Kick-off: camera-guided glue dispensing robot, floor-standing

A leasing firm places machines with workshops that fill the recesses of badges, charms and magnets with coloured epoxy. Each machine changes site once or twice a year, runs two shifts, and is used by people who didn't set it up. They want 100 a year.

What it must do:
- Fill from four colours, each in a 30 ml Luer-lock syringe at up to 4 bar, with doses down to 0.01 ml.
- Serve two work areas of 400 x 300 mm, every colour reaching all of both. One is reloaded while the other is filled.
- Find the parts by camera and place glue within 0.2 mm of the recess.
- Travel at 1 m/s between parts.
- Take parts up to 40 mm tall, 1,000 N on each work area, and hold the work at up to 50 °C.
- Let no needle fall into the work on an emergency stop or a mains failure.
- Keep people away from the moving axes on every side (ISO 13857; stops to IEC 60204-1).

What it must fit:
- At most 1,600 mm wide, 1,850 deep, 2,000 high, and 850 kg.
- It must roll through a 1,400 mm opening with removable parts off, then stand firm on an uneven workshop floor.
- Work surface 650 to 850 mm above the floor.
- Supply: 220 V, 50 Hz, 3 kW at most; air at 0.5 MPa from an 8 mm hose.
- The customer's 24-inch monitor has a VESA 100 mount. A 360 x 124 mm keyboard needs a place that glue doesn't reach.

We have an assembly hall with a crane, a machine shop, and sheet-metal and welding bays. Outside we use moulders, foundries, extruders, platers, board makers, stone and glass workers, and the usual catalogue houses for motion, air and controls.

## Design

**Four needles over two tables**

The travel comes first. A compact air slide is 42 mm wide, so I set the four needles at 46 mm pitch, the outer ones 69 mm off the middle. Two 400 mm tables with 30 mm between them end 415 mm from the centre. For every needle to reach every edge, X must run 415 + 69 = 484 mm each way. Y needs the table's 300 mm and 20 mm more to a purge tray behind the tables.

The obvious layout is a fixed bridge with two moving tables. A loaded table weighs 100 kg, so 5 m/s² takes 500 N for the load alone, and it takes two drives. The bridge's posts also stand where the operator loads. I keep the tables still and move the head on a cantilever arm. Arm and head come to an estimated 25 kg, or 125 N at the same acceleration. An overhead gantry would also leave the tables still, but its beam would cross the light and the cameras' view. So X lies low at the rear, the arm slides forward on its carriage, and Z sits on the nose.

The price is a tail. With the arm fully back, its cover ends 492 mm behind the 850 mm deep cabinet and its motor leads reach a little further. That space has to be guarded, and it sets the machine's depth.

**A base that survives being moved**

The X rails and both tables need one flat base that a bad floor can't twist. A welded steel base would need stress relief and machining over 1.3 m, and four feet would still twist it after each move. I choose a 120 mm granite bed on three ball levelling washers. Three points carry no twist from the frame. As a plain beam over the 1,000 mm between the front supports, with E at 50 GPa, it bends about 0.005 mm under 1,000 N on each table. It weighs 1.02 m² x 0.12 m x 2,950 kg/m³, about 360 kg before its groove and holes are cut, and is the largest item in the mass.

The frame below is 60 mm wide steel tube with a 2 mm welded skin. It has four M20 feet, and four castors whose wheels hang 4 mm clear until the feet are screwed up. On a bump two diagonal ones can share the whole machine, 850 / 2 = 425 kg each, and a common castor with a 75 mm wheel carries 300 kg. A larger wheel would raise the cabinet, so I take heavy-duty castors of the same size that carry 500 kg each.

**Drives**

| Axis | Motor, screw lead | Thrust, rated | Needed at 5 m/s² | Speed at 3,000 rpm |
|---|---|---|---|---|
| X | 750 W, 2.39 N m, 25 mm | 2.39 x 2π x 0.9 / 0.025 = 540 N | about 300 N | 1.25 m/s |
| Y | 400 W, 1.27 N m, 20 mm | at least 355 N | about 165 N | 1.0 m/s |
| Z | 200 W, 0.64 N m, 5 mm | at least 680 N | about 290 N | 0.25 m/s |

X needs more than its mass suggests, because the 4 kg screw feels like another 20 kg to the motor. Y reaches 1 m/s at exactly its rated speed, with nothing in hand.

If all 25 kg hung at the needles at full reach, 680 mm ahead of the carriage's middle, the moment would be 170 N m. Over blocks 100 mm apart that is under 1 kN a block, against a rating of 17.8 kN. The arm is a 120 x 73 mm aluminium channel, open below, with the screw inside and a rail under each leg. Its second moment is about 2.0 million mm⁴, so 10 N at the needles, 630 mm ahead of the front blocks, bends it 0.006 mm. Emptying all four syringes changes the load by at most 2 N.

Z's motor is folded back beside its screw and drives it 1:1 by a toothed belt, which keeps the nose low. It has a spring-applied brake, since the head could otherwise drop without power.

**One needle down, three up**

Four needles at one height would drag three through finished work. Each colour therefore gets its own 20 mm air slide of 16 mm bore, which pushes 100 N at 0.5 MPa. Pulsing air on the syringe is the simplest way to dose, but the dose drifts as the barrel empties and its air space grows. I put a needle valve with a stroke screw at each outlet and hold the syringe at constant pressure.

A plain slide needs air to stay up and would sink under the 0.45 kg that it carries. Each of these has a lock above its bore, which snaps in at the top, holds 100 N without air, and lets go when air drives the lift down.

On a stop the valve island loses its 24 V. The lifts rise, dosing ends, and a dump valve vents the syringes. X and Y ramp down, and the contactor drops after 0.5 s.

**Seeing and warming the work**

A 20-megapixel camera with a 25 mm lens over each table sees its 400 x 300 mm at about 0.09 mm a pixel. Both look through holes in an opal sheet lit by four LED boards, so the light comes from all round the lens. Each table is a 10 mm aluminium plate with a 200 W mat beneath, on a phenolic frame that keeps the heat from the stone.

**Making it a hundred times a year**

At this volume I want no press or moulding tools. The skin and covers are laser cut and bent, with clinched nuts or standoffs wherever 2 mm sheet needs a thread. Nut brackets, saddle and bearing housings are milled from 6061. The arm starts as an extruded channel, since milling it from solid would turn over half the block to chips; its rail and bearing seats are milled afterwards. A round dowel and a diamond pin place the joints that must go back where they were after service. Motors, screws, rails, slides, valves and controls are catalogue parts.

Two cable chains with a 55 mm bend radius carry seven lines to the arm. The thickest is 7 mm, so it bends at 7.9 diameters. The X chain's lower run lies in a groove in the stone, and a stainless cover hides the chain.

The electrics go in first, while the cabinet is open. The X axis is built on the stone outside, then the crane lowers the bed with at least 6 mm of room all round. That is why the monitor wall and the canopy bolt on afterwards. Arm and Z are built on a bench and set onto the carriage. The electrics face two rear service covers.

The rear guard is 6 mm clear PET, so the tail can be watched with the guard on. Ten screws hold it, and it comes off only with a key.

Without side screens a hand could reach the head from beside the tables. A bent 1.5 mm steel screen closes each side, from the upright to just ahead of the head's full reach. Six screws hold it to the upright and the ledge, and its top lies outside the canopy, which backs it when someone leans on it. The screens go on after the key plates.

**Check against the brief**

- Coverage: met. Every needle reaches both tables within X ±484 and Y -45 to 255; the limit sensors stand at ±486, -75 and 260, so X has only 2 mm to spare.
- Speed of 1 m/s: met on X and Y for moves over 200 mm, the distance that 5 m/s² takes to speed up and stop. The X screw then turns at 2,400 rpm; with a root of about 22 mm its whirling limit is 15.1 x 10⁷ x 22 / 1,090² = 2,800 rpm. Shorter hops stay slower.
- Parts 40 mm tall: met. A lowered needle can work about 50 mm above the tray.
- 1,000 N a table: met when spread over the tray. The plate bends about 0.05 mm and the stone 0.005 mm.
- Placement within 0.2 mm, doses of 0.01 ml, 50 °C: to be tested. The cantilever's settling after a fast X move is the main doubt, so its settling time has to be worked out before release.
- Needles on a stop or mains failure: to be tested, with the compressor running and with it stopped. The one lift that is down needs 173 mm² x 20 mm = 3.5 cm³ of air to rise, and a metre of the 8 mm hose still holds about 20 cm³. At the top the locks hold 100 N against under 5 N of weight.
- Stops to IEC 60204-1: to be tested. Two buttons, front and rear, start a category 1 stop.
- Size: met, at 1,447 x 1,656 x 1,770 mm of the allowed 1,600 x 1,850 x 2,000, over feet, motor box, guard and camera housings.
- 1,400 mm opening: met. With the guard off and the arm forward it is 1,273 mm deep. The model has no clamp yet to hold the arm there on the way.
- Uneven floor: met. Each foot can screw out 25 mm further with its thread still fully engaged, and the stone stands on three points.
- Work surface: met, at 754 mm, within 650 to 850.
- Mass: about 808 kg by estimate without the front door, to be weighed with it. The limit of 850 kg leaves 42 kg for the door, whose mass must be worked out first.
- Power: met. Motors, heaters, computer, monitor and 24 V supply add up to 2.1 kW, which leaves 0.9 of the 3 kW for losses.
- Monitor, keyboard, syringes and air hose: met. The bracket has the VESA 100 holes, the syringe regulator gives up to 4 bar, and the inlet takes the 8 mm hose. The keyboard has a 710 x 218 mm drawer under the front, ahead of the needles' reach.
- Two shifts: not shown. At 1 kN a block the X and Y guides last (17.8 / 1)³ x 50 km = 282,000 km, nearly 9 years at 1 m/s without a pause. For cables, air slides and valves I need the makers' cycle lives.
- Guarding: met at the rear and beside the tables, **missed at the front**. Nothing there stands between the operator's hands and the head. When an outer needle works at a table's inner edge, the head reaches 134 mm over the other table. Before release this needs, between the keys and the head, a front door that meets both screens, whose front edges a hand can still come round, and stays locked until every axis stands still. I still have to work out how it opens past the keys and what tells its lock that the axes stand. Filling then pauses at each reload, so reloading one table while the other is filled is **missed**, and I must ask the buyer whether swapping trays loaded outside is enough.

The guard's roof is soft: I estimate 38 mm of sag under 300 N, with 96 mm free above the arm.

The model doesn't have the locking front door.

design.py (build123d, millimetres) builds the pieces and their assembly, and ends with product, the parts list, where each made piece names the folder of its shop programs. Its other words: bodies: what moves as one, the first standing still; joins: how the copies of a body hold; joints: a tree, each at 0 in the pose drawn; after: joints that move first; holds_by: the pair that keeps a setting, or hand, or load; flexible: thin and springy; loops: pins that close a linkage; couples: gears, screws, belts and cables; cables: drawn only; order: each copy with the way it comes from, and how far; show: about six seconds of the product at work; carries: the load of its use; yearly: how many are made in a year; spec: the ratings, loads, sizes and flows of such a product; drives: what moves each axis; tools: tool points with their payload; unit: two parts of one bought reducer or screw. Part 1 of 6:

FILE: design.py
"""Camera-guided glue dispensing robot: two fixed tables, a cantilever X-Y-Z arm and four lifted syringes."""
import math
from functools import cache

from build123d import *


UP, DOWN, LEFT, RIGHT, FRONT, BACK = (0, 0, 1), (0, 0, -1), (-1, 0, 0), (1, 0, 0), (0, -1, 0), (0, 1, 0)
LOW = (Align.CENTER, Align.CENTER, Align.MIN)
CUT = Mode.SUBTRACT
SIDES = (-1, 1)
PITCH = {3: 0.5, 4: 0.7, 5: 0.8, 6: 1, 8: 1.25, 12: 1.75, 20: 2.5}  # ISO metric coarse
CLEAR = {3: 3.4, 4: 4.5, 5: 5.5, 6: 6.6, 8: 9, 12: 13.5}  # ISO 273 medium
SINK = {3: 6.5, 4: 8, 5: 9.5, 6: 11}  # counterbores for ISO 4762
DOWEL, CORNER_GAP = 6, 0.5
DIAMOND_SHANK, DIAMOND_D, DIAMOND_LAND, DIAMOND_WIDE = 6.03, 5.97, 1, 4.5  # a diamond pin: 6 u6; its head over the lands, their width, across the relief
CLINCH = {3: 4.2, 4: 5.4, 5: 6.4}  # holes for self-clinching standoffs and nuts, which carry every thread in 2 mm sheet
TAPPED_T = 4  # sheet that is tapped M4


def grid(xs, ys):
    return [(x, y) for x in xs for y in ys]


def row(count, pitch, middle=0):
    return [middle + (k - (count - 1) / 2) * pitch for k in range(count)]


def both(half):
    return (-half, half)


# ---- Housing
HALF, DEPTH, APRON = 675, 850, 230  # half width, cabinet depth, overhang of the apron
SKIN, THIN = 2, 1.5  # welded skin; doors and covers
INNER = HALF - SKIN
BASE_Z, APRON_Z, DECK_Z = 105, 603, 728
CORNER_R, APRON_SEAM = 45, -170
WELL_X, WELL_Z = 490, 688  # the trough between the two ledges
UPRIGHT_FOOT, UPRIGHT_HEAD, UPRIGHT_Z = 383, 450, 1645  # the upright's slanted front edge
REAR_FLANGE, REAR_Z = 42, 788  # the harness tray passes 26 over the rear panel
SLIM_FLANGE, REAR_BAR_T = 12, 8  # the left rear corner stays 38 from the carriage on its buffer, where ISO 13854 asks 25 for a finger
LINER_X, CANOPY_X = 653, 651
SIDE_HOLES = grid((550, 615, 730, 795), (1200,))  # in the left upright
WALL_Y, WALL_Z, CARRIER_Z = 530, 1061, 1628
CANOPY_Y, CANOPY_Z, ROOF_Z, CANOPY_REAR, CANOPY_TILT = -105, 1565, 1700, 806, 10
GUSSET_Y, GUSSET_Z = 440, 1432
NICHE_Y, NICHE_Z, NICHE_DEPTH = (590, 785), (200, 550), 83
NICHE_X = NICHE_DEPTH - INNER - SKIN  # the face that carries the regulators and the main switch
HATCH_Y, HATCH_Z = (560, 818), (652, 963)
HATCH_SCREWS = grid((570, 802), (662, 830, 953))
MOTOR_BOX, MOTOR_BOX_Z = (124, 130, 65), 750
FAN_AT, FAN_SCREWS = (158, 473), grid(both(52.5), both(52.5))  # 120 mm fan, holes at 105

# ---- Frame
TUBE, TUBE_WALL, TOP_TUBE, POST, POST_WALL = 60, 5, 40, 40, 4
PLATE_T, FLOOR_T = 20, 4
FRAME_Z, FRAME_TOP = BASE_Z + PLATE_T, 600
FLOOR_Z = FRAME_Z + TUBE
LEG_X, LEG_YS, MID_RAIL_Y = INNER - TUBE / 2, (SKIN + TUBE / 2, DEPTH - SKIN - TUBE / 2), 530
RAIL_LENGTH = 2 * (INNER - TUBE)
POST_X, POST_Y = 609, 520  # inner front corner of the wall's posts
POST_CAP_T, POST_CAP_Y, SEAT_Z = 12, (POST_Y, 632), 1622  # the canopy is bolted on the posts' caps once the bed is in
CANOPY_BOLTS = grid((POST_X + POST / 2,), (582, 614))
WALL_GAP, WALL_FOOT, WALL_SCREWS = 3, 36, grid(both(POST_X + POST / 2), row(3, 240, 1330))
REAR_POST_Z = (FRAME_TOP, UPRIGHT_Z - 5)
REAR_SCREWS = grid(both(INNER - POST / 2), row(3, 260, 1350))
FOOT_IN, CASTOR_IN = 25, (140, 76)  # from the cabinet's corner: 126 apart, where the wheel's sweep and the foot's base take 117
CASTOR_BOLTS = grid(both(40), both(30))  # top plate 100 x 85, holes 80 x 60
PAD_X, PAD_BOLT_Y, LEVELLER_T = 500, 95, 16  # the bed stands on three ball washers, two in front and one behind
FRAME_EARTH, WALL_EARTH = (-480, 700), (-540, 700)
WALL_WASHER, CANOPY_WASHER, BED_WASHER = (5.3, 15, 2), (8.4, 23, 4), (13, 35, 5)  # heavy washers bridge the wide holes

# ---- Doors and drawer
DOOR_X, DOOR_Z, DOOR_DEEP, DOOR_GAP, WASHER_T = 548, (207, 555), 18, 2, 1.6
DOOR_PLAY, CAM_PLAY = 1, 0.6  # over the door and behind the latch's cam, for bending and welding
DOOR_W, DOOR_H = DOOR_X - DOOR_GAP - 1.5, DOOR_Z[1] - DOOR_Z[0] - 2 * WASHER_T - DOOR_PLAY
DOOR_MID = (DOOR_X - DOOR_GAP - DOOR_W / 2, (sum(DOOR_Z) - DOOR_PLAY) / 2)
PIVOT_X, PIVOT_Y, DOOR_SWING, LUG_T = 537, 9, 101, 5
LATCH_X, LATCH_Z, LATCH_SPINDLE = 50, 380, 45
MAGNET_AT = (-14, 500)
DOOR_LIP, DOOR_GRIP = 16, (270, 360)  # the left door's lip behind the right door, and its finger notch
DOOR_POST_Y = DOOR_DEEP + THIN
SERVICE_X, SERVICE_Z, SERVICE_LAP = (25, DOOR_X), (207, 535), 18  # the two openings in the rear panel
SERVICE_W, SERVICE_H = SERVICE_X[1] - SERVICE_X[0], SERVICE_Z[1] - SERVICE_Z[0]
SERVICE_MIDS = grid(both(sum(SERVICE_X) / 2), (sum(SERVICE_Z) / 2,))
SERVICE_SCREWS = grid(row(3, (SERVICE_W + SERVICE_LAP) / 2), both((SERVICE_H + SERVICE_LAP) / 2))
DRAWER_X, DRAWER_Z, DRAWER_PULL, GRIP_X = 363, (622, 665), 150, 75
DRAWER_FLOOR, LIP_X, LIP_Y, LIP_DROP = DRAWER_Z[0] + 1, 68, (-226, -200), 15  # the finger lip in the apron's notch
LIP_SCREWS = grid(both(50), (-210,))
SLIDE_Z, SLIDE_Y, SLIDE_T, SLIDE_SCREWS = 644, -120, 10, both(70)
TRAY_X = 355

# ---- Rear guard: clear, so that one still sees through under the monitor wall
GUARD_T, GUARD_FLANGE, GUARD_GAP = 6, 50, 0.5
GUARD_X, GUARD_Y = HALF - GUARD_T, 1420  # inside; its floor is level with the rear panel's top, its roof with the rear cover's foot
GUARD_TABS, GUARD_TAB, GUARD_TAB_PLAY = row(2, 320, (DEPTH + GUARD_Y) / 2), 60, 0.25
GUARD_STANDOFF, GUARD_SLEEVE, GUARD_WASHER = (4, 7.1, 8), (4.3, 7, GUARD_T), (4.3, 16, 1.2)  # the screws tighten on steel, not on the plastic
GUARD_HOLE = 10  # room for the plastic to grow
GUARD_POST_SCREWS = REAR_SCREWS[::3]  # the rear cover's lowest two, one at each rear corner
GUARD_UPPER, GUARD_LOWER = grid(row(3, 330), (REAR_SCREWS[0][1],)), grid(row(5, 300), (REAR_Z - 30,))

# ---- Side screens, from the uprights to just ahead of the head's full reach
SCREEN_FRONT, SCREEN_LOW, SCREEN_TOP, SCREEN_FLANGE = -30, DECK_Z + 2 * THIN, 1575, 16
SCREEN_FOOT, SCREEN_FEET = (45, 378), grid((660,), (80, 210, 340))  # the foot starts behind the key plates
UPRIGHT_LEAN = (UPRIGHT_HEAD - UPRIGHT_FOOT) / (UPRIGHT_Z - DECK_Z)
SCREEN_REAR = [(UPRIGHT_FOOT + 30 + (z - DECK_Z) * UPRIGHT_LEAN, z) for z in (SCREEN_LOW, 1442)]  # laps 30 over the upright's inner wall
SCREEN_SCREWS = [(UPRIGHT_FOOT + 15 + (z - DECK_Z) * UPRIGHT_LEAN, z) for z in (780, 1080, 1380)]

# ---- Ledges
LEDGE_END, BUTTON_WINDOW = 40, ((512, 655), (-205, -45))
LEDGE_SCREWS = grid((501, 663), (-180, -10))
STOP_AT = (-636, -125)
REAR_STOP_AT = (-560, 1200)  # a second stop button, above the rear guard
LEFT_BUTTONS = grid((-555,), row(3, 45, -140)) + grid((-592,), (-185, -95))
RIGHT_BUTTONS = grid(row(3, 45, 585), row(4, 38, -125))
JUNCTION_AT, JUNCTION_SCREWS = (585, -62), both(42)
JUNCTION_NUTS = [(x + u, JUNCTION_AT[1]) for x in both(JUNCTION_AT[0]) for u in JUNCTION_SCREWS]

# ---- Monitor wall and canopy
PANEL, PANEL_X, PANEL_Z = (120, 212), 450, 1267
PANEL_SCREWS = [p for p in grid((-54, 0, 54), (-100, 0, 100)) if p != (0, 0)]
DISPLAYS, BLANKS, BLANK = grid(both(25), (70,)), grid(both(24), (12, -48)), 38
LAMP_AT, DIMMER_AT = (0, 43), (0, -47)
MONITOR, MONITOR_Z, MONITOR_TILT, BRACKET_DEEP = (540, 318), 1264, 4, 22
MONITOR_LEAD = (130, -110)
VESA, BRACKET_SCREWS = grid(both(50), both(50)), grid(both(45), both(88))  # VESA 100, M4
STATION_X, STATION_Y = 215, 220  # centres of the tables and cameras
DIFFUSER_Z, DIFFUSER_T, DIFFUSER_HOLE, STRIP_W, STRIP_T = 1566, 5, 85, 25, 5
STRIP_HOLES, SIDE_STRIP_HOLES = row(6, 225), row(2, 300)
LED_BOARD, LED_BOARDS, LED_LEAD = (560, 200), grid(both(305), (55, 390)), (0, 74)
LED_SCREWS, STANDOFF = grid((-265, 0, 265), both(50)), 8
HOUSING, HOUSING_SCREWS = (206, 240, 70), grid(both(113), both(80))
BAR_Y, BAR_Z, CAMERA_Z, CAMERA = 280, 1690, 1700, 29
BAR_SCREWS, CAMERA_SCREWS, CAMERA_ANGLE = both(18), grid(both(10), (12, 32)), (60, 50, 8)

# ---- Stone bed and tables
BED_T, BED_FRONT, BED_REAR, BED_GAP = 120, 15, 840, 6
BED_X, BED_WAIST, BED_TAIL, WAIST_Y, BED_STEP_Y = 640, 560, (-590, 625), (508, 640), 800
BED_EYES, GROOVE_DEEP, GROOVE_W = grid(both(330), (130, 535)), 48, 72  # M12 for eye bolts; the X chain's groove
PAD_Z = DECK_Z - BED_T - LEVELLER_T - PLATE_T
TABLE, TABLE_T, TABLE_SCREWS = (400, 300), 10, grid(both(185), both(135))
HEATER, TRAY_T, NEST_D, NESTS = (340, 240, 2), 6, 44, grid(row(6, 60), row(4, 66))
TRAY_PINS, TRAY_PIN_LENGTH, TRAY_PLAY = grid(both(120), (-136,)), 14, 0.2  # one in a hole of the tray, one in a slot
HEATER_BOSS = ((-62, -24), both(15), (-6, 0))  # thermostat, fuse and lead joint under the mat
HEATER_HOLE, BED_BORE = 40, 25  # for the heater's leads and the plate's earth
PURGE, PURGE_Y, PURGE_SCREWS = (330, 30, 18), 390, both(155)

# ---- X axis; its own sizes count from the bed's top under the screw's middle
X_Y, X_AXIS, X_RAIL_Y, X_RAIL_LENGTH, X_TRAVEL = 750, 32, 70, 1200, 491
X_SHOULDER, X_FAR, X_STEP, X_END, X_MOUNT_END, X_MOTOR = -502, 583, 607, 625, -593, -608
X_BLOCK_Y, X_BLOCK_H = 42, 60  # the bearing block at the motor's end passes into the saddle's tunnel
X_NUT, X_BLOCKS = 60, grid(both(48), both(X_RAIL_Y))
SADDLE, TUNNEL, SADDLE_Z, EAR_Z, STRIP_Z = (85, 92), (43, 62), 75, 88, 80
X_MOUNT_SCREWS, X_END_SCREWS = grid((-565, -540), both(32)), grid((X_FAR + 11, X_END - 9), both(32))
X_MOUNT_DOWELS, X_END_DOWELS, X_PLATE_DOWELS = grid((-523,), both(33)), grid((605,), both(14)), grid(both(33), (0,))
X_PLATE_SCREWS, X_CAP_SCREWS = grid(both(36), both(22)), grid(both(30), both(19))
X_BRACKET_SCREWS, X_STRIP_SCREWS = grid(row(2, 20, X_NUT - 20), both(31)), grid(((X_MOTOR + X_MOUNT_END) / 2, (X_STEP + X_END) / 2), both(12))
KEY_HOLES = grid((-586, -548), (14.5,))  # over the coupling's clamp screws
BRIDGE_SCREWS, BRIDGE_DOWELS = grid((-78, 78), both(82)), grid((0,), both(82))
COVER_Y, COVER_Z, COVER_POSTS = (500, 645), 825, grid(row(4, 340), (522,))
COVER_X, COVER_EARTH = POST_X - 4, (-590, 535)
X_FLAG, X_TRIP = (-32, 2), X_TRAVEL - 5  # the flag's edge trips a sensor when it passes its middle
X_SENSORS = [(edge + x, 646) for edge, x in zip(X_FLAG, both(X_TRIP))]

# ---- Y arm; its own sizes count from the rails' seat
BRIDGE_T, BRIDGE_Y, WING_T, WING_X = 16, (-SADDLE[1], 108), 8, -131
BRIDGE_Z = DECK_Z + EAR_Z + BRIDGE_T
HARNESS_Y, HARNESS_Z, HARNESS_SCREWS = (679, 968), DECK_Z + EAR_Z, grid(row(3, 75, 770), (BRIDGE_Z - WING_T / 2,))  # the tray under the wing
ARM_Z, ARM_X, ARM_H, ARM_LEG, ARM_WEB = BRIDGE_Z + 30, 60, 73, 20, 12
RAIL_SHOULDER, SUPPORT_SEAT = (4, 3), 0.5  # the left rail's reference edge, and the milled seats of the screw's blocks
ARM_Y, Y_RANGE = (472, 1125), (-80, 265)  # the tail passes out of the cabinet into the rear guard
Y_AXIS, Y_RAIL_X, Y_RAIL_LENGTH, Y_RAIL_MID = 29, 50, 555, 842
Y_SHOULDER, Y_FAR, Y_NUT, Y_BRACKET, Y_PLATE_T = 1052, 614, 751, 35, 12
Y_BLOCKS, Y_BRACKET_SCREWS = grid(both(Y_RAIL_X), both(50)), grid(both(18), (Y_NUT - Y_BRACKET / 2 - X_Y,))
Y_SUPPORT_X, Y_SUPPORTS = 35, ((Y_FAR - 20, Y_FAR), (Y_SHOULDER, Y_SHOULDER + 22))
Y_SUPPORT_SCREWS, Y_SUPPORT_DOWELS = (grid(both(x), [sum(ys) / 2 for ys in Y_SUPPORTS]) for x in (28, 12))
Y_CAP_SCREWS = grid(both(19), both(17))
END_SCREWS, NOSE_DOWELS = grid(both(50), (22, 58)), grid(both(50), (40,))
ARM_COVER_Y, ARM_COVER_Z, ARM_COVER_SCREWS, ARM_SCREW_Z = (556.5, 1262), (33, 103), (600, 850, 1100), 45
COVERED_X = ARM_X + 0.1  # the inside of the arm's cover and the Z hood, with room for their powder coat
TAIL_Y, TAIL_Z = 1115, -4  # the cover's skirt round the motor
DUCT_WINDOW = (1108, ARM_H + 12, 70, 20, 4)  # y, z, width, height, corner radius
Y_TRIPS = (Y_RANGE[0] + 5, Y_RANGE[1] - 5)
Y_SENSORS = grid((33.5,), (Y_NUT - Y_BRACKET + Y_TRIPS[0], Y_NUT + Y_TRIPS[1]))
ISLAND_Y, ISLAND_SCREWS = 860, grid((0,), both(50))

# ---- Z axis, inside
Z_RANGE, Z_Y, Z_BODY_Y, Z_BODY_Z, Z_CHANNEL = (-15, 50), 437, 420, (850, 986), (26, 461)
Z_WALL, Z_SHOULDER, Z_NUT, Z_RAIL_X, Z_RAIL_LENGTH = 966, 970, 916, 38, 141
Z_RAIL_MID, Z_BLOCKS = Z_BODY_Z[0] + Z_RAIL_LENGTH / 2, grid(both(Z_RAIL_X), (918.5, 955.5))
Z_PLATE_T, BELT_CENTRES, PULLEY_Z, PULLEY_TEETH = 6, 72, 999, 30
Z_PLATE_SCREWS, Z_FOOT_SCREWS = grid(both(50), (430, 460)), grid(both(38), (446,))
Z_BRACKET, Z_TRIPS = 25, (Z_RANGE[0] + 1, Z_RANGE[1] - 1)
Z_BRACKET_SCREWS, Z_SENSORS = grid(both(14), (Z_NUT + Z_BRACKET / 2,)), (Z_NUT - 8 - Z_TRIPS[1], Z_NUT + Z_BRACKET - Z_TRIPS[0])
CHEEK_WINDOW = (506.5, 957, 57, 38, 8)  # y, z, width, height, corner radius
CHEEK_SLOTS = [(417, 960, 3, 18, 1), (549, 874, 3, 36, 1)]
HOOD_Y, HOOD_Z, HOOD_SCREWS = (409, 556), 1036, (445, 530)
CHEEK_SCREWS = grid((446, 540), (872,)) + grid((446,), (950,))

# ---- Head
HEAD_Y, HEAD_T, HEAD_X, HEAD_Z, NECK_X, NECK_Z = 395, 12, 95, (838, 985), 58, (925, 950)
HEAD_HOLES = grid(both(66), (932,))
LIFT_XS, LIFT_STROKE, LIFT_Z, LIFT_SCREWS, HOLDER_SCREWS = row(4, 46), 20, (850, 925), (860, 890), (880, 910)
LIFT_SENSOR_X, LIFT_SENSOR_Z = 17, (852, 892)  # the cylinder switch lies over the middle of the piston's travel
NEEDLE_Y, NEEDLE_Z, SYRINGE_Y, SYRINGE_D, SYRINGE_Z = 325, 815, 290, 25, (857, 962)
VALVE_Z, VALVE_SCREWS, INLET_Z, CLIP_T = (838, 895), [(-6, 858), (6, 868)], 844, 6
Y_FITTINGS = [(-42, 335, 1035), (30, 335, 1035), (-6, 372, 1052)]

# ---- Electrical plate, which faces the rear service covers
BACK_Y, BACK_X, DIN_Z, DIN_LENGTH, DIN_MID = MID_RAIL_Y + TUBE / 2 + SKIN, 500, 265, 640, -150
BACK_TOP_SCREWS, BACK_FOOT_SCREWS, DIN_SCREWS = row(3, 440), row(2, 960), row(3, 300, DIN_MID)
DRIVE_XS, DRIVE_Z, DRIVE_SCREWS = (-420, -350, -280), 450, both(78)
CONTROLLER_AT, CONTROLLER_SCREWS = (-170, 450), both(68)
IO_BOARD, IO_AT, IO_SCREWS = (160, 100), (60, 450), grid(row(3, 74), both(44))
PC_AT, PC_SCREWS, EARTH_AT = (380, 330), grid(both(128), both(70)), (-480, 330)
DUMP_AT, DUMP_T, DUMP_SCREWS = (250, 450), 18, grid(both(17.5), (9,))
DIN_UNITS = {  # middle along the rail, width, height, depth
    "Terminal row": (-410, 62, 48, 46), "Circuit breaker": (-345, 36, 82, 72), "Mains filter": (-290, 45, 100, 76),
    "Contactor": (-225, 45, 77, 86), "Safety relay": (-180, 22.5, 99, 114), "Power supply": (-95, 63, 125, 114),
    "Left heater relay": (-10, 22.5, 90, 100), "Right heater relay": (25, 22.5, 90, 100), "Low-voltage terminal row": (95, 62, 48, 46)}
REGULATORS, REGULATOR_Z, REGULATOR_SCREWS = (745, 683), 410, grid(both(18), (32,))
REGULATOR_NUTS = [(y + u, REGULATOR_Z + v) for y in REGULATORS for u, v in REGULATOR_SCREWS]
MAIN_SWITCH_AT, GLAND_AT, AIR_PORT_AT = (635, 490), (700, 290), (722, 515)

# ---- Bought guides, screws and motors
RAIL_20 = dict(w=20, h=17.5, waist=14.6, pitch=60, hole=6, head=9.5, sink=8.5, top=30, gap=4.6, wide=44, long=77.5, steel=50.5, holes=grid(both(18), both(16)), m=5, deep=6)
RAIL_12 = dict(w=12, h=8, waist=10, pitch=25, hole=3.5, head=6, sink=4.5, top=13, gap=3, wide=27, long=34.7, steel=21.7, holes=grid(both(7.5), both(10)), m=3, deep=3.5)
X_RAIL_HOLES, Y_RAIL_HOLES, Z_RAIL_HOLES = row(20, 60), row(9, 60), row(5, 25)
END_WALL, END_FLOAT = 4, 1  # an end block's wall, which backs its buffer, and the floating bearing's room behind it
X_SCREW = dict(d=25, lead=25, long=X_FAR - X_SHOULDER + END_WALL + END_FLOAT, journal=20, seat=38, end=17, end_long=25, tail=16, body=47, nut=57, flange=74, thick=12, flat=56, circle=60, m=6, bearing=(20, 42, 12), clip=(19, 1.2))
Y_SCREW = dict(d=20, lead=20, long=Y_SHOULDER - Y_FAR + END_WALL + END_FLOAT, journal=15, seat=30, end=12, end_long=20, tail=13, body=39, nut=47, flange=62, thick=10, flat=46, circle=50, m=5, bearing=(15, 32, 9), clip=(14.3, 1))
Z_SCREW = dict(d=12, lead=5, long=117, journal=10, seat=27, end=8, end_long=22, tail=0, body=24, nut=35, flange=40, thick=8, flat=30, circle=32, m=4, bearing=(10, 26, 8))
CAP_T, X_BUFFER, Y_BUFFER, Z_BUFFER = 6, 20, 20, 8
SHIM = 0.5  # chosen at assembly, so that the cap nips the thrust bearings' outer rings by 0.03
SERVO_750 = dict(side=80, long=120, spigot=70, circle=90, m=6, shaft=19, reach=35)
SERVO_400 = dict(side=60, long=105, spigot=50, circle=70, m=5, shaft=14, reach=30)
SERVO_200 = dict(SERVO_400, long=113)  # with its brake
SERVO_FLANGE, SENSOR_SCREWS = 8, both(6)

# ---- Cable chains: pitch, height, bend radius, links; fixed and moving end along the travel
CHAIN_W, CHAIN_LIFT, CHAIN_SCREWS, COMB_Y, COMB_Z = 60, 1, both(14), both(25.5), (3.5, 6)
DIVIDERS = (-18, -2)  # they part the two motor power cables from the other lines
X_CHAIN = dict(pitch=30, h=20, r=55, links=25, start=-30, end=-30, way=1, at=600, z=DECK_Z - GROOVE_DEEP + CHAIN_LIFT + 10)
Y_CHAIN = dict(pitch=36, h=22, r=55, links=14, start=863, end=1037, way=-1, at=-104, z=BRIDGE_Z + CHAIN_LIFT + 11)
RIVETED_LINK, CHAIN_RIVETS = 5, both(13)
WING_RUN = (-108, HARNESS_Z + 3.6)  # x and z of the harness in its tray
PORT_X = -95  # the harness rises through the bed here


def chain_joints(chain, shift=0):
    """The chain's pins (along the travel, height) with its moving end shifted: a lower run, a half circle, an upper run."""
    r, way = chain["r"], chain["way"]

    def on_path(s, bend):
        turn = min(max(s / r, 0), math.pi)
        return (bend + way * (r * math.sin(turn) + min(s, 0) - max(s - math.pi * r, 0)), chain["z"] + r - r * math.cos(turn))

    def laid(bend):
        s = way * (chain["start"] - bend)
        pins = [on_path(s, bend)]
        for _ in range(chain["links"]):
            s += chain["pitch"]
            for _ in range(5):
                s += chain["pitch"] - math.dist(on_path(s, bend), pins[-1])
            pins.append(on_path(s, bend))
        return pins

    bend = chain["start"]
    for _ in range(8):
        bend += (chain["end"] + shift - laid(bend)[-1][0]) / 2
    return laid(bend)


def chain_angles(chain, shift=0):
    pins = chain_joints(chain, shift)
    return [math.degrees(math.atan2(abs(b[1] - a[1]), chain["way"] * (b[0] - a[0]))) for a, b in zip(pins, pins[1:])]


def chain_point(chain, along, z, across=0):
    return (along, chain["at"] + across, z) if chain is X_CHAIN else (chain["at"] + across, along, z)


def chain_places(chain):
    pins = [Vector(chain_point(chain, *p)) for p in chain_joints(chain)]
    across = Vector(BACK if chain is X_CHAIN else RIGHT)
    return [Location(Plane(a, x_dir=b - a, z_dir=(b - a).cross(across))) for a, b in zip(pins, pins[1:])]


def chain_floor(chain):
    """Height of the bracket under the moving end."""
    return chain["z"] + 2 * chain["r"] - chain["h"] / 2 - CHAIN_LIFT


def chain_ties(chain):
    """Just outside the first and the last link; z points to the comb that the cables are tied to."""
    links, reach = chain_places(chain), chain["h"] / 2 + 5
    return [links[0] * Location((-reach, 0, 0), (180, 0, 0)), links[-1] * Location((chain["pitch"] + reach, 0, 0))]


def chain_screws(chain, end):
    return [chain_point(chain, chain[end] + chain["way"] * chain["pitch"] / 3, 0, a)[:2] for a in CHAIN_SCREWS]


def square(circle):
    return grid(both(circle / 2 / math.sqrt(2)), both(circle / 2 / math.sqrt(2)))


def nut_holes(screw):
    """Across the flange's long side, across its flats."""
    return grid(both(screw["circle"] / 2 * math.cos(math.radians(30))), both(screw["circle"] / 4))


def block_holes(rail, blocks, turned=False):
    return [(x + (v if turned else u), y + (u if turned else v)) for x, y in blocks for u, v in rail["holes"]]


def on_z(z, points, x=0, y=0):
    return [(x + u, y + v, z) for u, v in points]


def on_y(y, points, x=0, z=0):
    return [(x + u, y, z + v) for u, v in points]


def on_x(x, points, y=0, z=0):
    return [(x, y + u, z + v) for u, v in points]


# ---------------------------------------------------------------- features
def block(x, y, z, mode=Mode.ADD):
    with Locations((sum(x) / 2, sum(y) / 2, sum(z) / 2)):
        Box(abs(x[1] - x[0]), abs(y[1] - y[0]), abs(z[1] - z[0]), mode=mode)


def rods(d, points, way, length, mode=Mode.ADD):
    with Locations(*[Location(Plane(p, z_dir=way)) for p in points]):
        Cylinder(d / 2, length, align=LOW, mode=mode)


def rod(d, z0, z1, mode=Mode.ADD):
    rods(d, [(0, 0, z0)], UP, z1 - z0, mode)


def holes(d, points, way, depth):
    rods(d, points, way, depth, CUT)


def tapped(m, points, way, depth):
    """A blind thread; its core is drilled three pitches deeper."""
    holes(m, points, way, depth)
    holes(m - PITCH[m], points, way, depth + 3 * PITCH[m])


def reamed(points, way, depth):
    """A blind dowel hole, H7, with its pilot 1.5 deeper."""
    holes(DOWEL, points, way, depth)
    holes(DOWEL - 0.2, points, way, depth + 1.5)


def sunk(m, points, way, through, sink):
    holes(CLEAR[m], points, way, through)
    holes(SINK[m], points, way, sink)


def seat(d, point, way, depth):
    """A bore with a lead-in of 0.5."""
    holes(d, [point], way, depth)
    with Locations(Location(Plane(point, z_dir=way))):
        Cone(d / 2 + 0.5, d / 2, 0.5, align=LOW, mode=CUT)


def pad(plane, u, v, radius, amount, mode=Mode.ADD):
    """A rectangle with round corners on the plane, drawn out along its normal."""
    with BuildSketch(plane) as outline:
        with Locations((sum(u) / 2, sum(v) / 2)):
            RectangleRounded(abs(u[1] - u[0]), abs(v[1] - v[0]), radius)
    extrude(outline.sketch, amount=amount, dir=plane.z_dir, mode=mode)


def window(x, opening):
    """Through a thin wall that starts at x."""
    y, z, w, h, radius = opening
    pad(Plane.YZ.offset(x), row(2, w, y), row(2, h, z), radius, THIN, CUT)


def recess(x, y, z, radius):
    """A milled pocket with round upright corners."""
    pad(Plane.XY.offset(z[0]), x, y, radius, z[1] - z[0], CUT)


def hexagon(across, z0, z1, mode=Mode.ADD):
    with BuildSketch(Plane.XY.offset(z0)) as outline:
        RegularPolygon(across / 2, 6, major_radius=False)
    extrude(outline.sketch, amount=z1 - z0, mode=mode)


def turned(*profile):
    """Revolves (radius, height) points about Z."""
    with BuildSketch(Plane.XZ) as outline:
        Polygon(*profile, align=None)
    revolve(outline.sketch, Axis.Z)


def folded(plane, points, t, length, radius=None):
    """A strip of thickness t that lies left of the line through points, with its bends' inside radius."""
    line = [Vector(p) for p in points]
    normals = [Vector(a.Y - b.Y, b.X - a.X).normalized() for a, b in zip(line, line[1:])]
    pairs = list(zip(normals[:1] + normals, normals + normals[-1:]))
    inside = [p + (m + n) * t / (1 + m.dot(n)) for p, (m, n) in zip(line, pairs)]
    with BuildSketch(plane) as section:
        Polygon(*[(p.X, p.Y) for p in line + inside[::-1]], align=None)
        for p, q, (m, n) in list(zip(line, inside, pairs))[1:-1]:
            convex, concave = (p, q) if m.cross(n).Z > 0 else (q, p)
            fillet(section.vertices().sort_by_distance(concave)[0], radius or t)
            fillet(section.vertices().sort_by_distance(convex)[0], (radius or t) + t)
    extrude(section.sketch, amount=length, dir=plane.z_dir)


def flange(a, b, out, up, width, t, ears=0, run=None, foot=0):
    """Bends up the edge a to b. Ears close a corner, run clears the bend zone beyond the ends, and a foot turns outward."""
    a, b, normal, run = Vector(a), Vector(b), Vector(out).cross(Vector(up)), run or 2 * t + 0.5
    start, length = a if (b - a).dot(normal) > 0 else b, (b - a).length
    plane = Plane(start, x_dir=out, z_dir=normal)
    with Locations(Location(plane)):
        block((-2 * t, 1), (-1, t), (-run, length + run), CUT)
        if ears:
            block((-t, 0), (2 * t, width - 2 * t * bool(foot)), (-ears, length + ears))
    folded(plane, [(-2 * t - 1, 0), (0, 0)] + ([(0, width - t), (foot, width - t)] if foot else [(0, width)]), t, length)


def pan(w, h, depth, t, foot=0, sides=SIDES):
    """A tray on XY with four walls and closed corners; sides names those across x that it has."""
    block(both(w / 2), both(h / 2), (0, t))
    for s in SIDES:
        if s in sides:
            flange((s * w / 2, 2 * t - h / 2, 0), (s * w / 2, h / 2 - 2 * t, 0), (s, 0, 0), UP, depth, t, ears=2 * t, foot=foot)
        flange((2 * t - w / 2, s * h / 2, 0), (w / 2 - 2 * t, s * h / 2, 0), (0, s, 0), UP, depth, t, ears=t - CORNER_GAP)


def tube(w, h, wall, length):
    """Hollow section along X, about its middle."""
    start = Plane.YZ.offset(-length / 2)
    pad(start, both(w / 2), both(h / 2), 1.5 * wall, length)
    pad(start, both(w / 2 - wall), both(h / 2 - wall), 0.5 * wall, length, CUT)


# ---------------------------------------------------------------- welded frame
def plain_tube(w, h, wall, length):
    with BuildPart() as part:
        tube(w, h, wall, length)
    return part.part


def make_leg():
    return plain_tube(TUBE, TUBE, TUBE_WALL, FRAME_TOP - TOP_TUBE - FRAME_Z)


def make_bottom_rail():
    return plain_tube(TUBE, TUBE, TUBE_WALL, RAIL_LENGTH)


def make_bottom_side_rail():
    return plain_tube(TUBE, TUBE, TUBE_WALL, LEG_YS[1] - LEG_YS[0] - TUBE)


def make_top_rail():
    return plain_tube(TUBE, TOP_TUBE, TUBE_WALL, RAIL_LENGTH)


def make_top_side_rail():
    return plain_tube(TUBE, TOP_TUBE, TUBE_WALL, DEPTH - 4 * SKIN)


def make_plate_rail():
    with BuildPart() as part:
        tube(TUBE, TOP_TUBE, TUBE_WALL, RAIL_LENGTH)
        holes(5, on_y(TUBE / 2, grid(BACK_TOP_SCREWS, (0,))), FRONT, TUBE_WALL)
    return part.part


WALL_POST_Z = (FRAME_TOP, SEAT_Z - POST_CAP_T)


def make_wall_post():
    with BuildPart() as part:
        tube(POST, POST, POST_WALL, WALL_POST_Z[1] - WALL_POST_Z[0])
        holes(5, [(z - sum(WALL_POST_Z) / 2, 0, POST / 2) for x, z in WALL_SCREWS if x > 0], DOWN, POST_WALL)
    return part.part


def make_post_cap():
    """The right one; turned over, it is the left one. Its holes take up the frame's welding."""
    with BuildPart() as part:
        block((POST_X, INNER), POST_CAP_Y, (0, POST_CAP_T))
        holes(CLEAR[12], on_z(0, CANOPY_BOLTS), UP, POST_CAP_T)
    return part.part


def make_canopy_foot():
    with BuildPart() as part:
        block((POST_X, CANOPY_X - SKIN), (POST_Y + POST + 2, POST_CAP_Y[1]), (0, POST_CAP_T))
        holes(8, on_z(0, CANOPY_BOLTS), UP, POST_CAP_T)
    return part.part


def make_rear_bar():
    """The left rear post is flat, to keep clear of the carriage."""
    with BuildPart() as part:
        block((0, REAR_BAR_T), (-POST, -SKIN), REAR_POST_Z)
    return part.part


def make_rear_post():
    with BuildPart() as part:
        tube(POST, POST, POST_WALL, REAR_POST_Z[1] - REAR_POST_Z[0])
        holes(4, [(z - sum(REAR_POST_Z) / 2, 0, POST / 2) for x, z in REAR_SCREWS if x > 0], DOWN, POST_WALL)
    return part.part


def make_camera_bar():
    with BuildPart() as part:
        tube(POST, POST, POST_WALL, 2 * (CANOPY_X - SKIN))
        holes(4, [(s * STATION_X + x, 0, POST / 2) for s in SIDES for x in BAR_SCREWS], DOWN, POST_WALL)
    return part.part


def make_corner_plate():
    """Its origin is the cabinet's corner."""
    with BuildPart() as part:
        pad(Plane.XY, (SKIN, CASTOR_IN[0] + 60), (SKIN, CASTOR_IN[1] + 48), 4, PLATE_T)
        holes(20, [(FOOT_IN, FOOT_IN, 0)], UP, PLATE_T)
        holes(8, on_z(0, CASTOR_BOLTS, *CASTOR_IN), UP, PLATE_T)
    return part.part


def make_bed_pad():
    """Welded to the top rail's side; its hole leaves the bed's bolt 5 all round."""
    with BuildPart() as part:
        pad(Plane.XY, both(60), (SKIN + TUBE, PAD_BOLT_Y + 35), 5, PLATE_T)
        holes(22, [(0, PAD_BOLT_Y, 0)], UP, PLATE_T)
    return part.part


def make_floor():
    with BuildPart() as part:
        block(both(INNER), (SKIN, DEPTH - SKIN), (0, FLOOR_T))
        for x, y in grid(both(LEG_X), LEG_YS):
            block((x - 32, x + 32), (y - 32, y + 32), (0, FLOOR_T), CUT)
        holes(4, on_z(0, grid(BACK_FOOT_SCREWS, (BACK_Y + 16,)) + [FRAME_EARTH]) + on_z(0, PC_SCREWS, *PC_AT), UP, FLOOR_T)
    return part.part


# ---------------------------------------------------------------- welded skin
SLANT = Vector(0, UPRIGHT_HEAD - UPRIGHT_FOOT, UPRIGHT_Z - DECK_Z).normalized()


def side_panel(side):
    """Cabinet side, apron side and upright in one; its outer face is x = 0."""
    inward = (-side, 0, 0)
    with BuildPart() as part:
        with BuildSketch(Plane.YZ):
            Polygon((0, BASE_Z), (DEPTH, BASE_Z), (DEPTH, UPRIGHT_Z), (UPRIGHT_HEAD, UPRIGHT_Z), (UPRIGHT_FOOT, DECK_Z),
                    (APRON_SEAM, DECK_Z), (APRON_SEAM, APRON_Z), (0, APRON_Z), align=None)
            with Locations((689.5, sum(HATCH_Z) / 2)):
                RectangleRounded(209, 265, 8, mode=CUT)
            with Locations(FAN_AT):
                Circle(58, mode=CUT)
            if side < 0:
                with Locations((sum(NICHE_Y) / 2, sum(NICHE_Z) / 2)):
                    Rectangle(NICHE_Y[1] - NICHE_Y[0], NICHE_Z[1] - NICHE_Z[0], mode=CUT)
        extrude(amount=SKIN, dir=inward)
        flange((0, DEPTH, BASE_Z), (0, DEPTH, UPRIGHT_Z - 2 * SKIN), BACK, inward, REAR_FLANGE, SKIN)
        flange((0, UPRIGHT_HEAD + 1, UPRIGHT_Z), (0, DEPTH - 2 * SKIN, UPRIGHT_Z), UP, inward, HALF - LINER_X, SKIN)
        holes(CLEAR[4], on_x(0, FAN_SCREWS, *FAN_AT), inward, SKIN)
        holes(CLINCH[4], on_x(0, HATCH_SCREWS), inward, SKIN)
        holes(CLEAR[6] if side > 0 else CLINCH[4], [(x - side * HALF, DEPTH, z) for x, z in REAR_SCREWS if x * side > 0], FRONT, SKIN)
        if side < 0:
            holes(CLEAR[6], on_x(0, SIDE_HOLES), inward, SKIN)
            pad(Plane.XZ.offset(-DEPTH), (SLIM_FLANGE, 2 * REAR_FLANGE), (REAR_Z, WALL_Z), 10, SKIN, CUT)
    return part.part


def make_left_side():
    return side_panel(-1)


def make_right_side():
    return side_panel(1)


def make_front_panel():
    with BuildPart() as part:
        block(both(INNER), (0, SKIN), (BASE_Z, APRON_Z))
        block(both(DOOR_X), (0, SKIN), DOOR_Z, CUT)
    return part.part


def make_rear_panel():
    with BuildPart() as part:
        block(both(HALF - REAR_FLANGE), (0, SKIN), (BASE_Z, REAR_Z))
        for x, z in SERVICE_MIDS:
            pad(Plane.XZ, (x - SERVICE_W / 2, x + SERVICE_W / 2), SERVICE_Z, 6, -SKIN, CUT)
            holes(CLINCH[4], on_y(0, SERVICE_SCREWS, x, z), BACK, SKIN)
        holes(GUARD_STANDOFF[1], on_y(0, GUARD_LOWER), BACK, SKIN)
    return part.part


def make_hinge_lug():
    with BuildPart() as part:
        block(both(15), (SKIN - PIVOT_Y, 12), (0, LUG_T))
        holes(5, [(0, 0, 0)], UP, LUG_T)
    return part.part


def make_door_post():
    with BuildPart() as part:
        block(both(25), (0, FLOOR_T), (FLOOR_Z + FLOOR_T, FRAME_TOP - TOP_TUBE))
    return part.part


def make_niche():
    with BuildPart() as part:
        pan(NICHE_Y[1] - NICHE_Y[0] + 2 * SKIN, NICHE_Z[1] - NICHE_Z[0] + 2 * SKIN, NICHE_DEPTH, SKIN)
        for d, points in ((CLINCH[4], REGULATOR_NUTS), (22.5, [MAIN_SWITCH_AT]), (20.5, [GLAND_AT]), (RUBBER_GROMMET_HOLE, [AIR_PORT_AT])):
            holes(d, [(sum(NICHE_Y) / 2 - y, z - sum(NICHE_Z) / 2, 0) for y, z in points], UP, SKIN)
    return part.part


def make_apron():
    with BuildPart() as part:
        folded(Plane.XY.offset(APRON_Z), [(-HALF, APRON_SEAM), (-HALF, -APRON), (HALF, -APRON), (HALF, APRON_SEAM)], SKIN, DECK_Z - APRON_Z, CORNER_R - SKIN)
        face = (-APRON, SKIN - APRON)
        block(both(WELL_X), face, (WELL_Z, DECK_Z), CUT)
        block(both(DRAWER_X + 1.5), face, (DRAWER_Z[0] - 1.5, DRAWER_Z[1] + 1.5), CUT)
        block(both(GRIP_X), face, (APRON_Z, DRAWER_Z[0]), CUT)
    return part.part


def make_apron_floor():
    with BuildPart() as part:
        with BuildSketch() as outline:
            with Locations((0, SKIN - APRON)):
                Rectangle(2 * INNER, APRON, align=(Align.CENTER, Align.MIN))
            fillet(outline.vertices().group_by(Axis.Y)[0], CORNER_R - SKIN)
            with Locations((0, -APRON)):
                RectangleRounded(2 * GRIP_X, 70, 8, mode=CUT)
        extrude(amount=SKIN)
        holes(CLINCH[4], on_z(0, JUNCTION_NUTS), UP, SKIN)
    return part.part


def make_drawer_web():
    with BuildPart() as part:
        block((0, SKIN), (SKIN - APRON, 0), (APRON_Z + SKIN, WELL_Z - SKIN))
        holes(CLEAR[4], on_x(0, grid(SLIDE_SCREWS, (0,)), SLIDE_Y, SLIDE_Z), RIGHT, SKIN)
    return part.part


def make_trough_stay():
    """Carries the trough's rear edge between the drawer's webs."""
    with BuildPart() as part:
        block(both(TRAY_X + SLIDE_T), (-SKIN, 0), (APRON_Z + SKIN, WELL_Z - SKIN))
    return part.part


def make_trough():
    with BuildPart() as part:
        x, top = WELL_X + SKIN, DECK_Z - SKIN - WELL_Z
        folded(Plane.XZ.offset(BED_GAP - BED_FRONT), [(-x, top), (-x, -SKIN), (x, -SKIN), (x, top)], SKIN, APRON - SKIN + BED_FRONT - BED_GAP)
    return part.part


def make_trough_plate():
    with BuildPart() as part:
        pad(Plane.XY, both(WELL_X - 3), (-APRON, BED_FRONT - BED_GAP), 2, 5)
    return part.part


def make_ledge():
    """The right one; turned over, it is the left one."""
    with BuildPart() as part:
        with BuildSketch() as outline:
            Polygon((WELL_X, SKIN - APRON), (INNER, SKIN - APRON), (INNER, POST_Y - 2), (BED_X + BED_GAP, POST_Y - 2), (BED_X + BED_GAP, BED_FRONT - BED_GAP), (WELL_X, BED_FRONT - BED_GAP), align=None)
            fillet(outline.vertices().sort_by_distance((INNER, -APRON, 0))[0], CORNER_R - SKIN)
        extrude(amount=SKIN)
        pad(Plane.XY, *BUTTON_WINDOW, 12, SKIN, CUT)
        holes(CLINCH[4], on_z(0, LEDGE_SCREWS + SCREEN_FEET), UP, SKIN)
    return part.part


def key_plate(side, buttons):
    with BuildPart() as part:
        with BuildSketch() as outline:
            with Locations((side * (WELL_X + HALF) / 2, (LEDGE_END - APRON) / 2)):
                Rectangle(HALF - WELL_X, LEDGE_END + APRON)
            fillet(outline.vertices().sort_by_distance((side * HALF, -APRON, 0))[0], CORNER_R)
        extrude(amount=THIN)
        holes(CLEAR[4], [(side * x, y, 0) for x, y in LEDGE_SCREWS], UP, THIN)
        holes(16.2, on_z(0, buttons), UP, THIN)
        if side < 0:
            holes(22.3, on_z(0, [STOP_AT]), UP, THIN)
    return part.part


def make_left_key_plate():
    return key_plate(-1, LEFT_BUTTONS)


def make_right_key_plate():
    return key_plate(1, RIGHT_BUTTONS)


def liner(side):
    """The upright's inner wall, with its slanted front face and the strip that hides the post."""
    top = UPRIGHT_Z - 2 * SKIN
    foot, outward = Vector(0, UPRIGHT_FOOT, DECK_Z), (side, 0, 0)
    head = foot + SLANT * ((top - DECK_Z) / SLANT.Z)
    with BuildPart() as part:
        with BuildSketch(Plane.YZ):
            Polygon((UPRIGHT_FOOT, DECK_Z), (POST_Y, DECK_Z), (POST_Y, top), (head.Y, top), align=None)
        extrude(amount=SKIN, dir=outward)
        flange(foot + SLANT * 0.5, head - SLANT * 0.1, (0, -SLANT.Z, SLANT.Y), outward, INNER - LINER_X, SKIN)
        flange((side * SKIN, POST_Y, DECK_Z + 1), (side * SKIN, POST_Y, CANOPY_Z - 2), BACK, (-side, 0, 0), LINER_X + SKIN - POST_X - 2, SKIN, run=100)
        holes(CLINCH[4], on_x(0, SCREEN_SCREWS), outward, SKIN)
    return part.part


def make_left_liner():
    return liner(-1)


def make_right_liner():
    return liner(1)


def side_screen(side):
    """Lies on the upright's inner wall and outside the canopy; its foot and its front edge turn outward."""
    outward = (side, 0, 0)
    with BuildPart() as part:
        with BuildSketch(Plane.YZ):
            Polygon((SCREEN_FRONT, SCREEN_LOW), *SCREEN_REAR, (SCREEN_FRONT, SCREEN_TOP), align=None)
        extrude(amount=THIN, dir=outward)
        flange((0, SCREEN_FRONT, SCREEN_LOW), (0, SCREEN_FRONT, SCREEN_TOP - 2), FRONT, outward, SCREEN_FLANGE, THIN)
        flange((0, SCREEN_FOOT[0], DECK_Z), (0, SCREEN_FOOT[1], DECK_Z), DOWN, outward, SCREEN_FLANGE, THIN)
        holes(CLEAR[4], on_x(0, SCREEN_SCREWS), outward, THIN)
        holes(CLEAR[4], [(side * (x - LINER_X + THIN), y, DECK_Z) for x, y in SCREEN_FEET], UP, THIN)
    return part.part


def make_left_screen():
    return side_screen(-1)


def make_right_screen():
    return side_screen(1)


def make_monitor_wall():
    """Its feet are screwed to the back of the posts, through holes that take up the frame's welding."""
    half, behind = POST_X - WALL_GAP, POST_Y + POST - WALL_Y
    with BuildPart() as part:
        block(both(half), (0, SKIN), (WALL_Z, CARRIER_Z - WALL_GAP))
        flange((2 * SKIN - half, 0, WALL_Z), (half - 2 * SKIN, 0, WALL_Z), DOWN, BACK, DEPTH - WALL_Y - 4, SKIN)
        for s in SIDES:
            flange((s * half, 0, WALL_Z + 2 * SKIN), (s * half, 0, WALL_POST_Z[1] - 10), (s, 0, 0), BACK, behind + SKIN, SKIN, foot=WALL_FOOT)
            pad(Plane.XZ, (s * PANEL_X - 49, s * PANEL_X + 49), (PANEL_Z - 92, PANEL_Z + 92), 3, -SKIN, CUT)
            holes(CLINCH[3], on_y(0, PANEL_SCREWS, s * PANEL_X, PANEL_Z), BACK, SKIN)
        holes(CLEAR[8], on_y(behind, WALL_SCREWS), BACK, SKIN)
        holes(CLINCH[4], on_z(WALL_Z, [WALL_EARTH], 0, -WALL_Y), UP, SKIN)
        holes(CLEAR[5], on_y(0, BRACKET_SCREWS, 0, MONITOR_Z), BACK, SKIN)
        holes(RUBBER_GROMMET_HOLE, on_y(0, [MONITOR_LEAD], -4, MONITOR_Z), BACK, SKIN)
    return part.part


def canopy_front(z):
    """The inside of the canopy's leaning front at height z."""
    tilt = math.radians(CANOPY_TILT)
    return CANOPY_Y + (z - CANOPY_Z) * math.tan(tilt) + SKIN / math.cos(tilt)


def make_canopy():
    tilt = math.radians(CANOPY_TILT)
    leaning = Plane((0, CANOPY_Y, CANOPY_Z), x_dir=RIGHT, z_dir=(0, math.sin(tilt), math.cos(tilt))).offset(-100)
    with BuildPart() as part:
        folded(leaning, [(-CANOPY_X, 1000), (-CANOPY_X, 0), (CANOPY_X, 0), (CANOPY_X, 1000)], SKIN, 450, CORNER_R - SKIN)
        with BuildSketch(Plane.YZ):
            Polygon((CANOPY_Y - 10, CANOPY_Z), (CANOPY_Y + 50, CANOPY_Z), (GUSSET_Y, GUSSET_Z), (POST_Y - 6, GUSSET_Z), (POST_Y - 6, SEAT_Z), (POST_CAP_Y[1], SEAT_Z),
                    (POST_CAP_Y[1] + 20, UPRIGHT_Z - SKIN), (CANOPY_REAR, UPRIGHT_Z - SKIN), (CANOPY_REAR, ROOF_Z), (CANOPY_Y - 10, ROOF_Z), align=None)
        extrude(amount=HALF, both=True, mode=Mode.INTERSECT)
    return part.part


def canopy_sheet(z, rear):
    """A level sheet that fills the canopy at height z."""
    with BuildSketch() as outline:
        with Locations((0, canopy_front(z + SKIN))):
            Rectangle(2 * (CANOPY_X - SKIN), rear - canopy_front(z + SKIN), align=(Align.CENTER, Align.MIN))
        fillet(outline.vertices().group_by(Axis.Y)[0], CORNER_R - 1)
    extrude(outline.sketch, amount=SKIN)


def make_roof():
    with BuildPart() as part:
        canopy_sheet(ROOF_Z - SKIN, CANOPY_REAR)
        flange((SKIN - CANOPY_X, CANOPY_REAR, SKIN), (CANOPY_X - SKIN, CANOPY_REAR, SKIN), BACK, DOWN, ROOF_Z - UPRIGHT_Z, SKIN)
        for x in both(STATION_X):
            pad(Plane.XY, (x - 85, x + 85), (STATION_Y - 90, STATION_Y + 114), 8, SKIN, CUT)
            holes(CLINCH[4], on_z(0, HOUSING_SCREWS, x, STATION_Y), UP, SKIN)
    return part.part


def make_light_carrier():
    with BuildPart() as part:
        canopy_sheet(CARRIER_Z, POST_Y + POST)
        holes(60, on_z(0, grid(both(STATION_X), (STATION_Y,))), UP, SKIN)
        for x, y in LED_BOARDS:
            holes(CLINCH[3], on_z(0, LED_SCREWS, x, y), UP, SKIN)
            holes(RUBBER_GROMMET_HOLE, [(x + LED_LEAD[0], y - LED_LEAD[1], 0)], UP, SKIN)
    return part.part


def diffuser_strip(length, places):
    with BuildPart() as part:
        Box(length, STRIP_W, STRIP_T, align=LOW)
        holes(5, on_z(0, grid(places, (0,))), UP, STRIP_T)
    return part.part


def make_long_strip():
    return diffuser_strip(1200, STRIP_HOLES)


def make_short_strip():
    return diffuser_strip(560, SIDE_STRIP_HOLES)


STRIP_X = CANOPY_X - SKIN - STRIP_W / 2

DIFFUSER_SCREWS = grid(STRIP_HOLES, (canopy_front(DIFFUSER_Z + DIFFUSER_T + STRIP_T) + STRIP_W / 2, WALL_Y - STRIP_W / 2)) + grid(both(STRIP_X), [STATION_Y + y for y in SIDE_STRIP_HOLES])


def make_diffuser():
    with BuildPart() as part:
        with BuildSketch() as outline:
            with Locations((0, CANOPY_Y + 5)):
                Rectangle(2 * (CANOPY_X - 4), WALL_Y - 2 - CANOPY_Y - 5, align=(Align.CENTER, Align.MIN))
            fillet(outline.vertices().group_by(Axis.Y)[0], CORNER_R - 2)
            with Locations(*grid(both(POST_X + 27), (POST_Y + 10,))):
                Rectangle(60, 28, mode=CUT)
        extrude(amount=DIFFUSER_T)
        holes(DIFFUSER_HOLE, on_z(0, grid(both(STATION_X), (STATION_Y,))), UP, DIFFUSER_T)
        holes(CLEAR[6], on_z(0, DIFFUSER_SCREWS), UP, DIFFUSER_T)  # room for the acrylic to grow
    return part.part


# ---------------------------------------------------------------- doors and covers
def door(latch):
    with BuildPart() as part:
        pan(DOOR_W, DOOR_H, DOOR_DEEP, THIN, sides=SIDES if latch else (1,))
        for s in SIDES:
            holes(6.3, [(PIVOT_X - DOOR_MID[0], s * DOOR_H / 2, PIVOT_Y)], (0, -s, 0), THIN)
        if latch:
            x, y = LATCH_X - DOOR_MID[0], DOOR_MID[1] - LATCH_Z
            block((x - 12.6, x + 12.6), (y - 60.1, y + 60.1), (0, THIN), CUT)
        else:  # above the finger notch the flange ends in a lip, which the locked right door holds against the post
            x, end, (low, high) = -DOOR_W / 2, DOOR_H / 2 - 2 * THIN, [z - DOOR_MID[1] for z in DOOR_GRIP]
            flange((x, -end, 0), (x, low, 0), LEFT, UP, DOOR_DEEP, THIN, ears=2 * THIN)
            flange((x, high, 0), (x, end, 0), LEFT, UP, DOOR_POST_Y, THIN, ears=2 * THIN, foot=DOOR_LIP)
    return part.part


def make_door():
    return door(False)


def make_latch_door():
    return door(True)


def make_service_cover():
    with BuildPart() as part:
        pad(Plane.XY, both(SERVICE_W / 2 + SERVICE_LAP), both(SERVICE_H / 2 + SERVICE_LAP), 4, THIN)
        holes(CLEAR[4], on_z(0, SERVICE_SCREWS), UP, THIN)
        with BuildSketch():
            with Locations(*grid(row(12, 22), (100,))):
                SlotOverall(80, 4, rotation=90)
        extrude(amount=THIN, mode=CUT)
    return part.part


def make_drawer():
    """The keyboard tray; its front wall is the orange strip."""
    floor, top, rear = DRAWER_FLOOR - SLIDE_Z, DRAWER_Z[1] - SLIDE_Z, -12 - SLIDE_Y
    face = -APRON - SLIDE_Y
    with BuildPart() as part:
        block(both(TRAY_X), (face, rear), (floor, floor + THIN))
        flange((2 * THIN - TRAY_X, face, floor), (TRAY_X - 2 * THIN, face, floor), FRONT, UP, top - floor, THIN, ears=DRAWER_X - TRAY_X + 2 * THIN)
        flange((2 * THIN - TRAY_X, rear, floor), (TRAY_X - 2 * THIN, rear, floor), BACK, UP, 14, THIN)
        for s in SIDES:
            flange((s * TRAY_X, face + 2 * THIN, floor), (s * TRAY_X, rear - 2 * THIN, floor), (s, 0, 0), UP, 36, THIN)
            holes(CLEAR[4], on_x(s * TRAY_X, grid(SLIDE_SCREWS, (0,))), (-s, 0, 0), THIN)
        holes(CLINCH[4], on_z(floor, LIP_SCREWS, 0, -SLIDE_Y), UP, THIN)
    return part.part


def make_finger_lip():
    """Under the drawer's floor; the fingers come up behind it through the apron's floor."""
    with BuildPart() as part:
        folded(Plane.YZ.offset(-LIP_X), [(LIP_Y[1], 0), (LIP_Y[0], 0), (LIP_Y[0], -LIP_DROP)], THIN, 2 * LIP_X)
        holes(CLEAR[4], on_z(0, LIP_SCREWS), DOWN, THIN)
    return part.part


def hatch(opening):
    with BuildPart() as part:
        pad(Plane.YZ, HATCH_Y, HATCH_Z, 4, THIN)
        holes(CLEAR[4], on_x(0, HATCH_SCREWS), RIGHT, THIN)
        if opening:
            w, h = MOTOR_BOX[0] / 2 - THIN, MOTOR_BOX[1] / 2 - THIN
            block((0, THIN), (X_Y - w, X_Y + w), (MOTOR_BOX_Z - h, MOTOR_BOX_Z + h), CUT)
    return part.part


def make_left_hatch():
    return hatch(True)


def make_right_hatch():
    return hatch(False)


def make_motor_box():
    with BuildPart() as part:
        pan(*MOTOR_BOX, THIN)
    return part.part
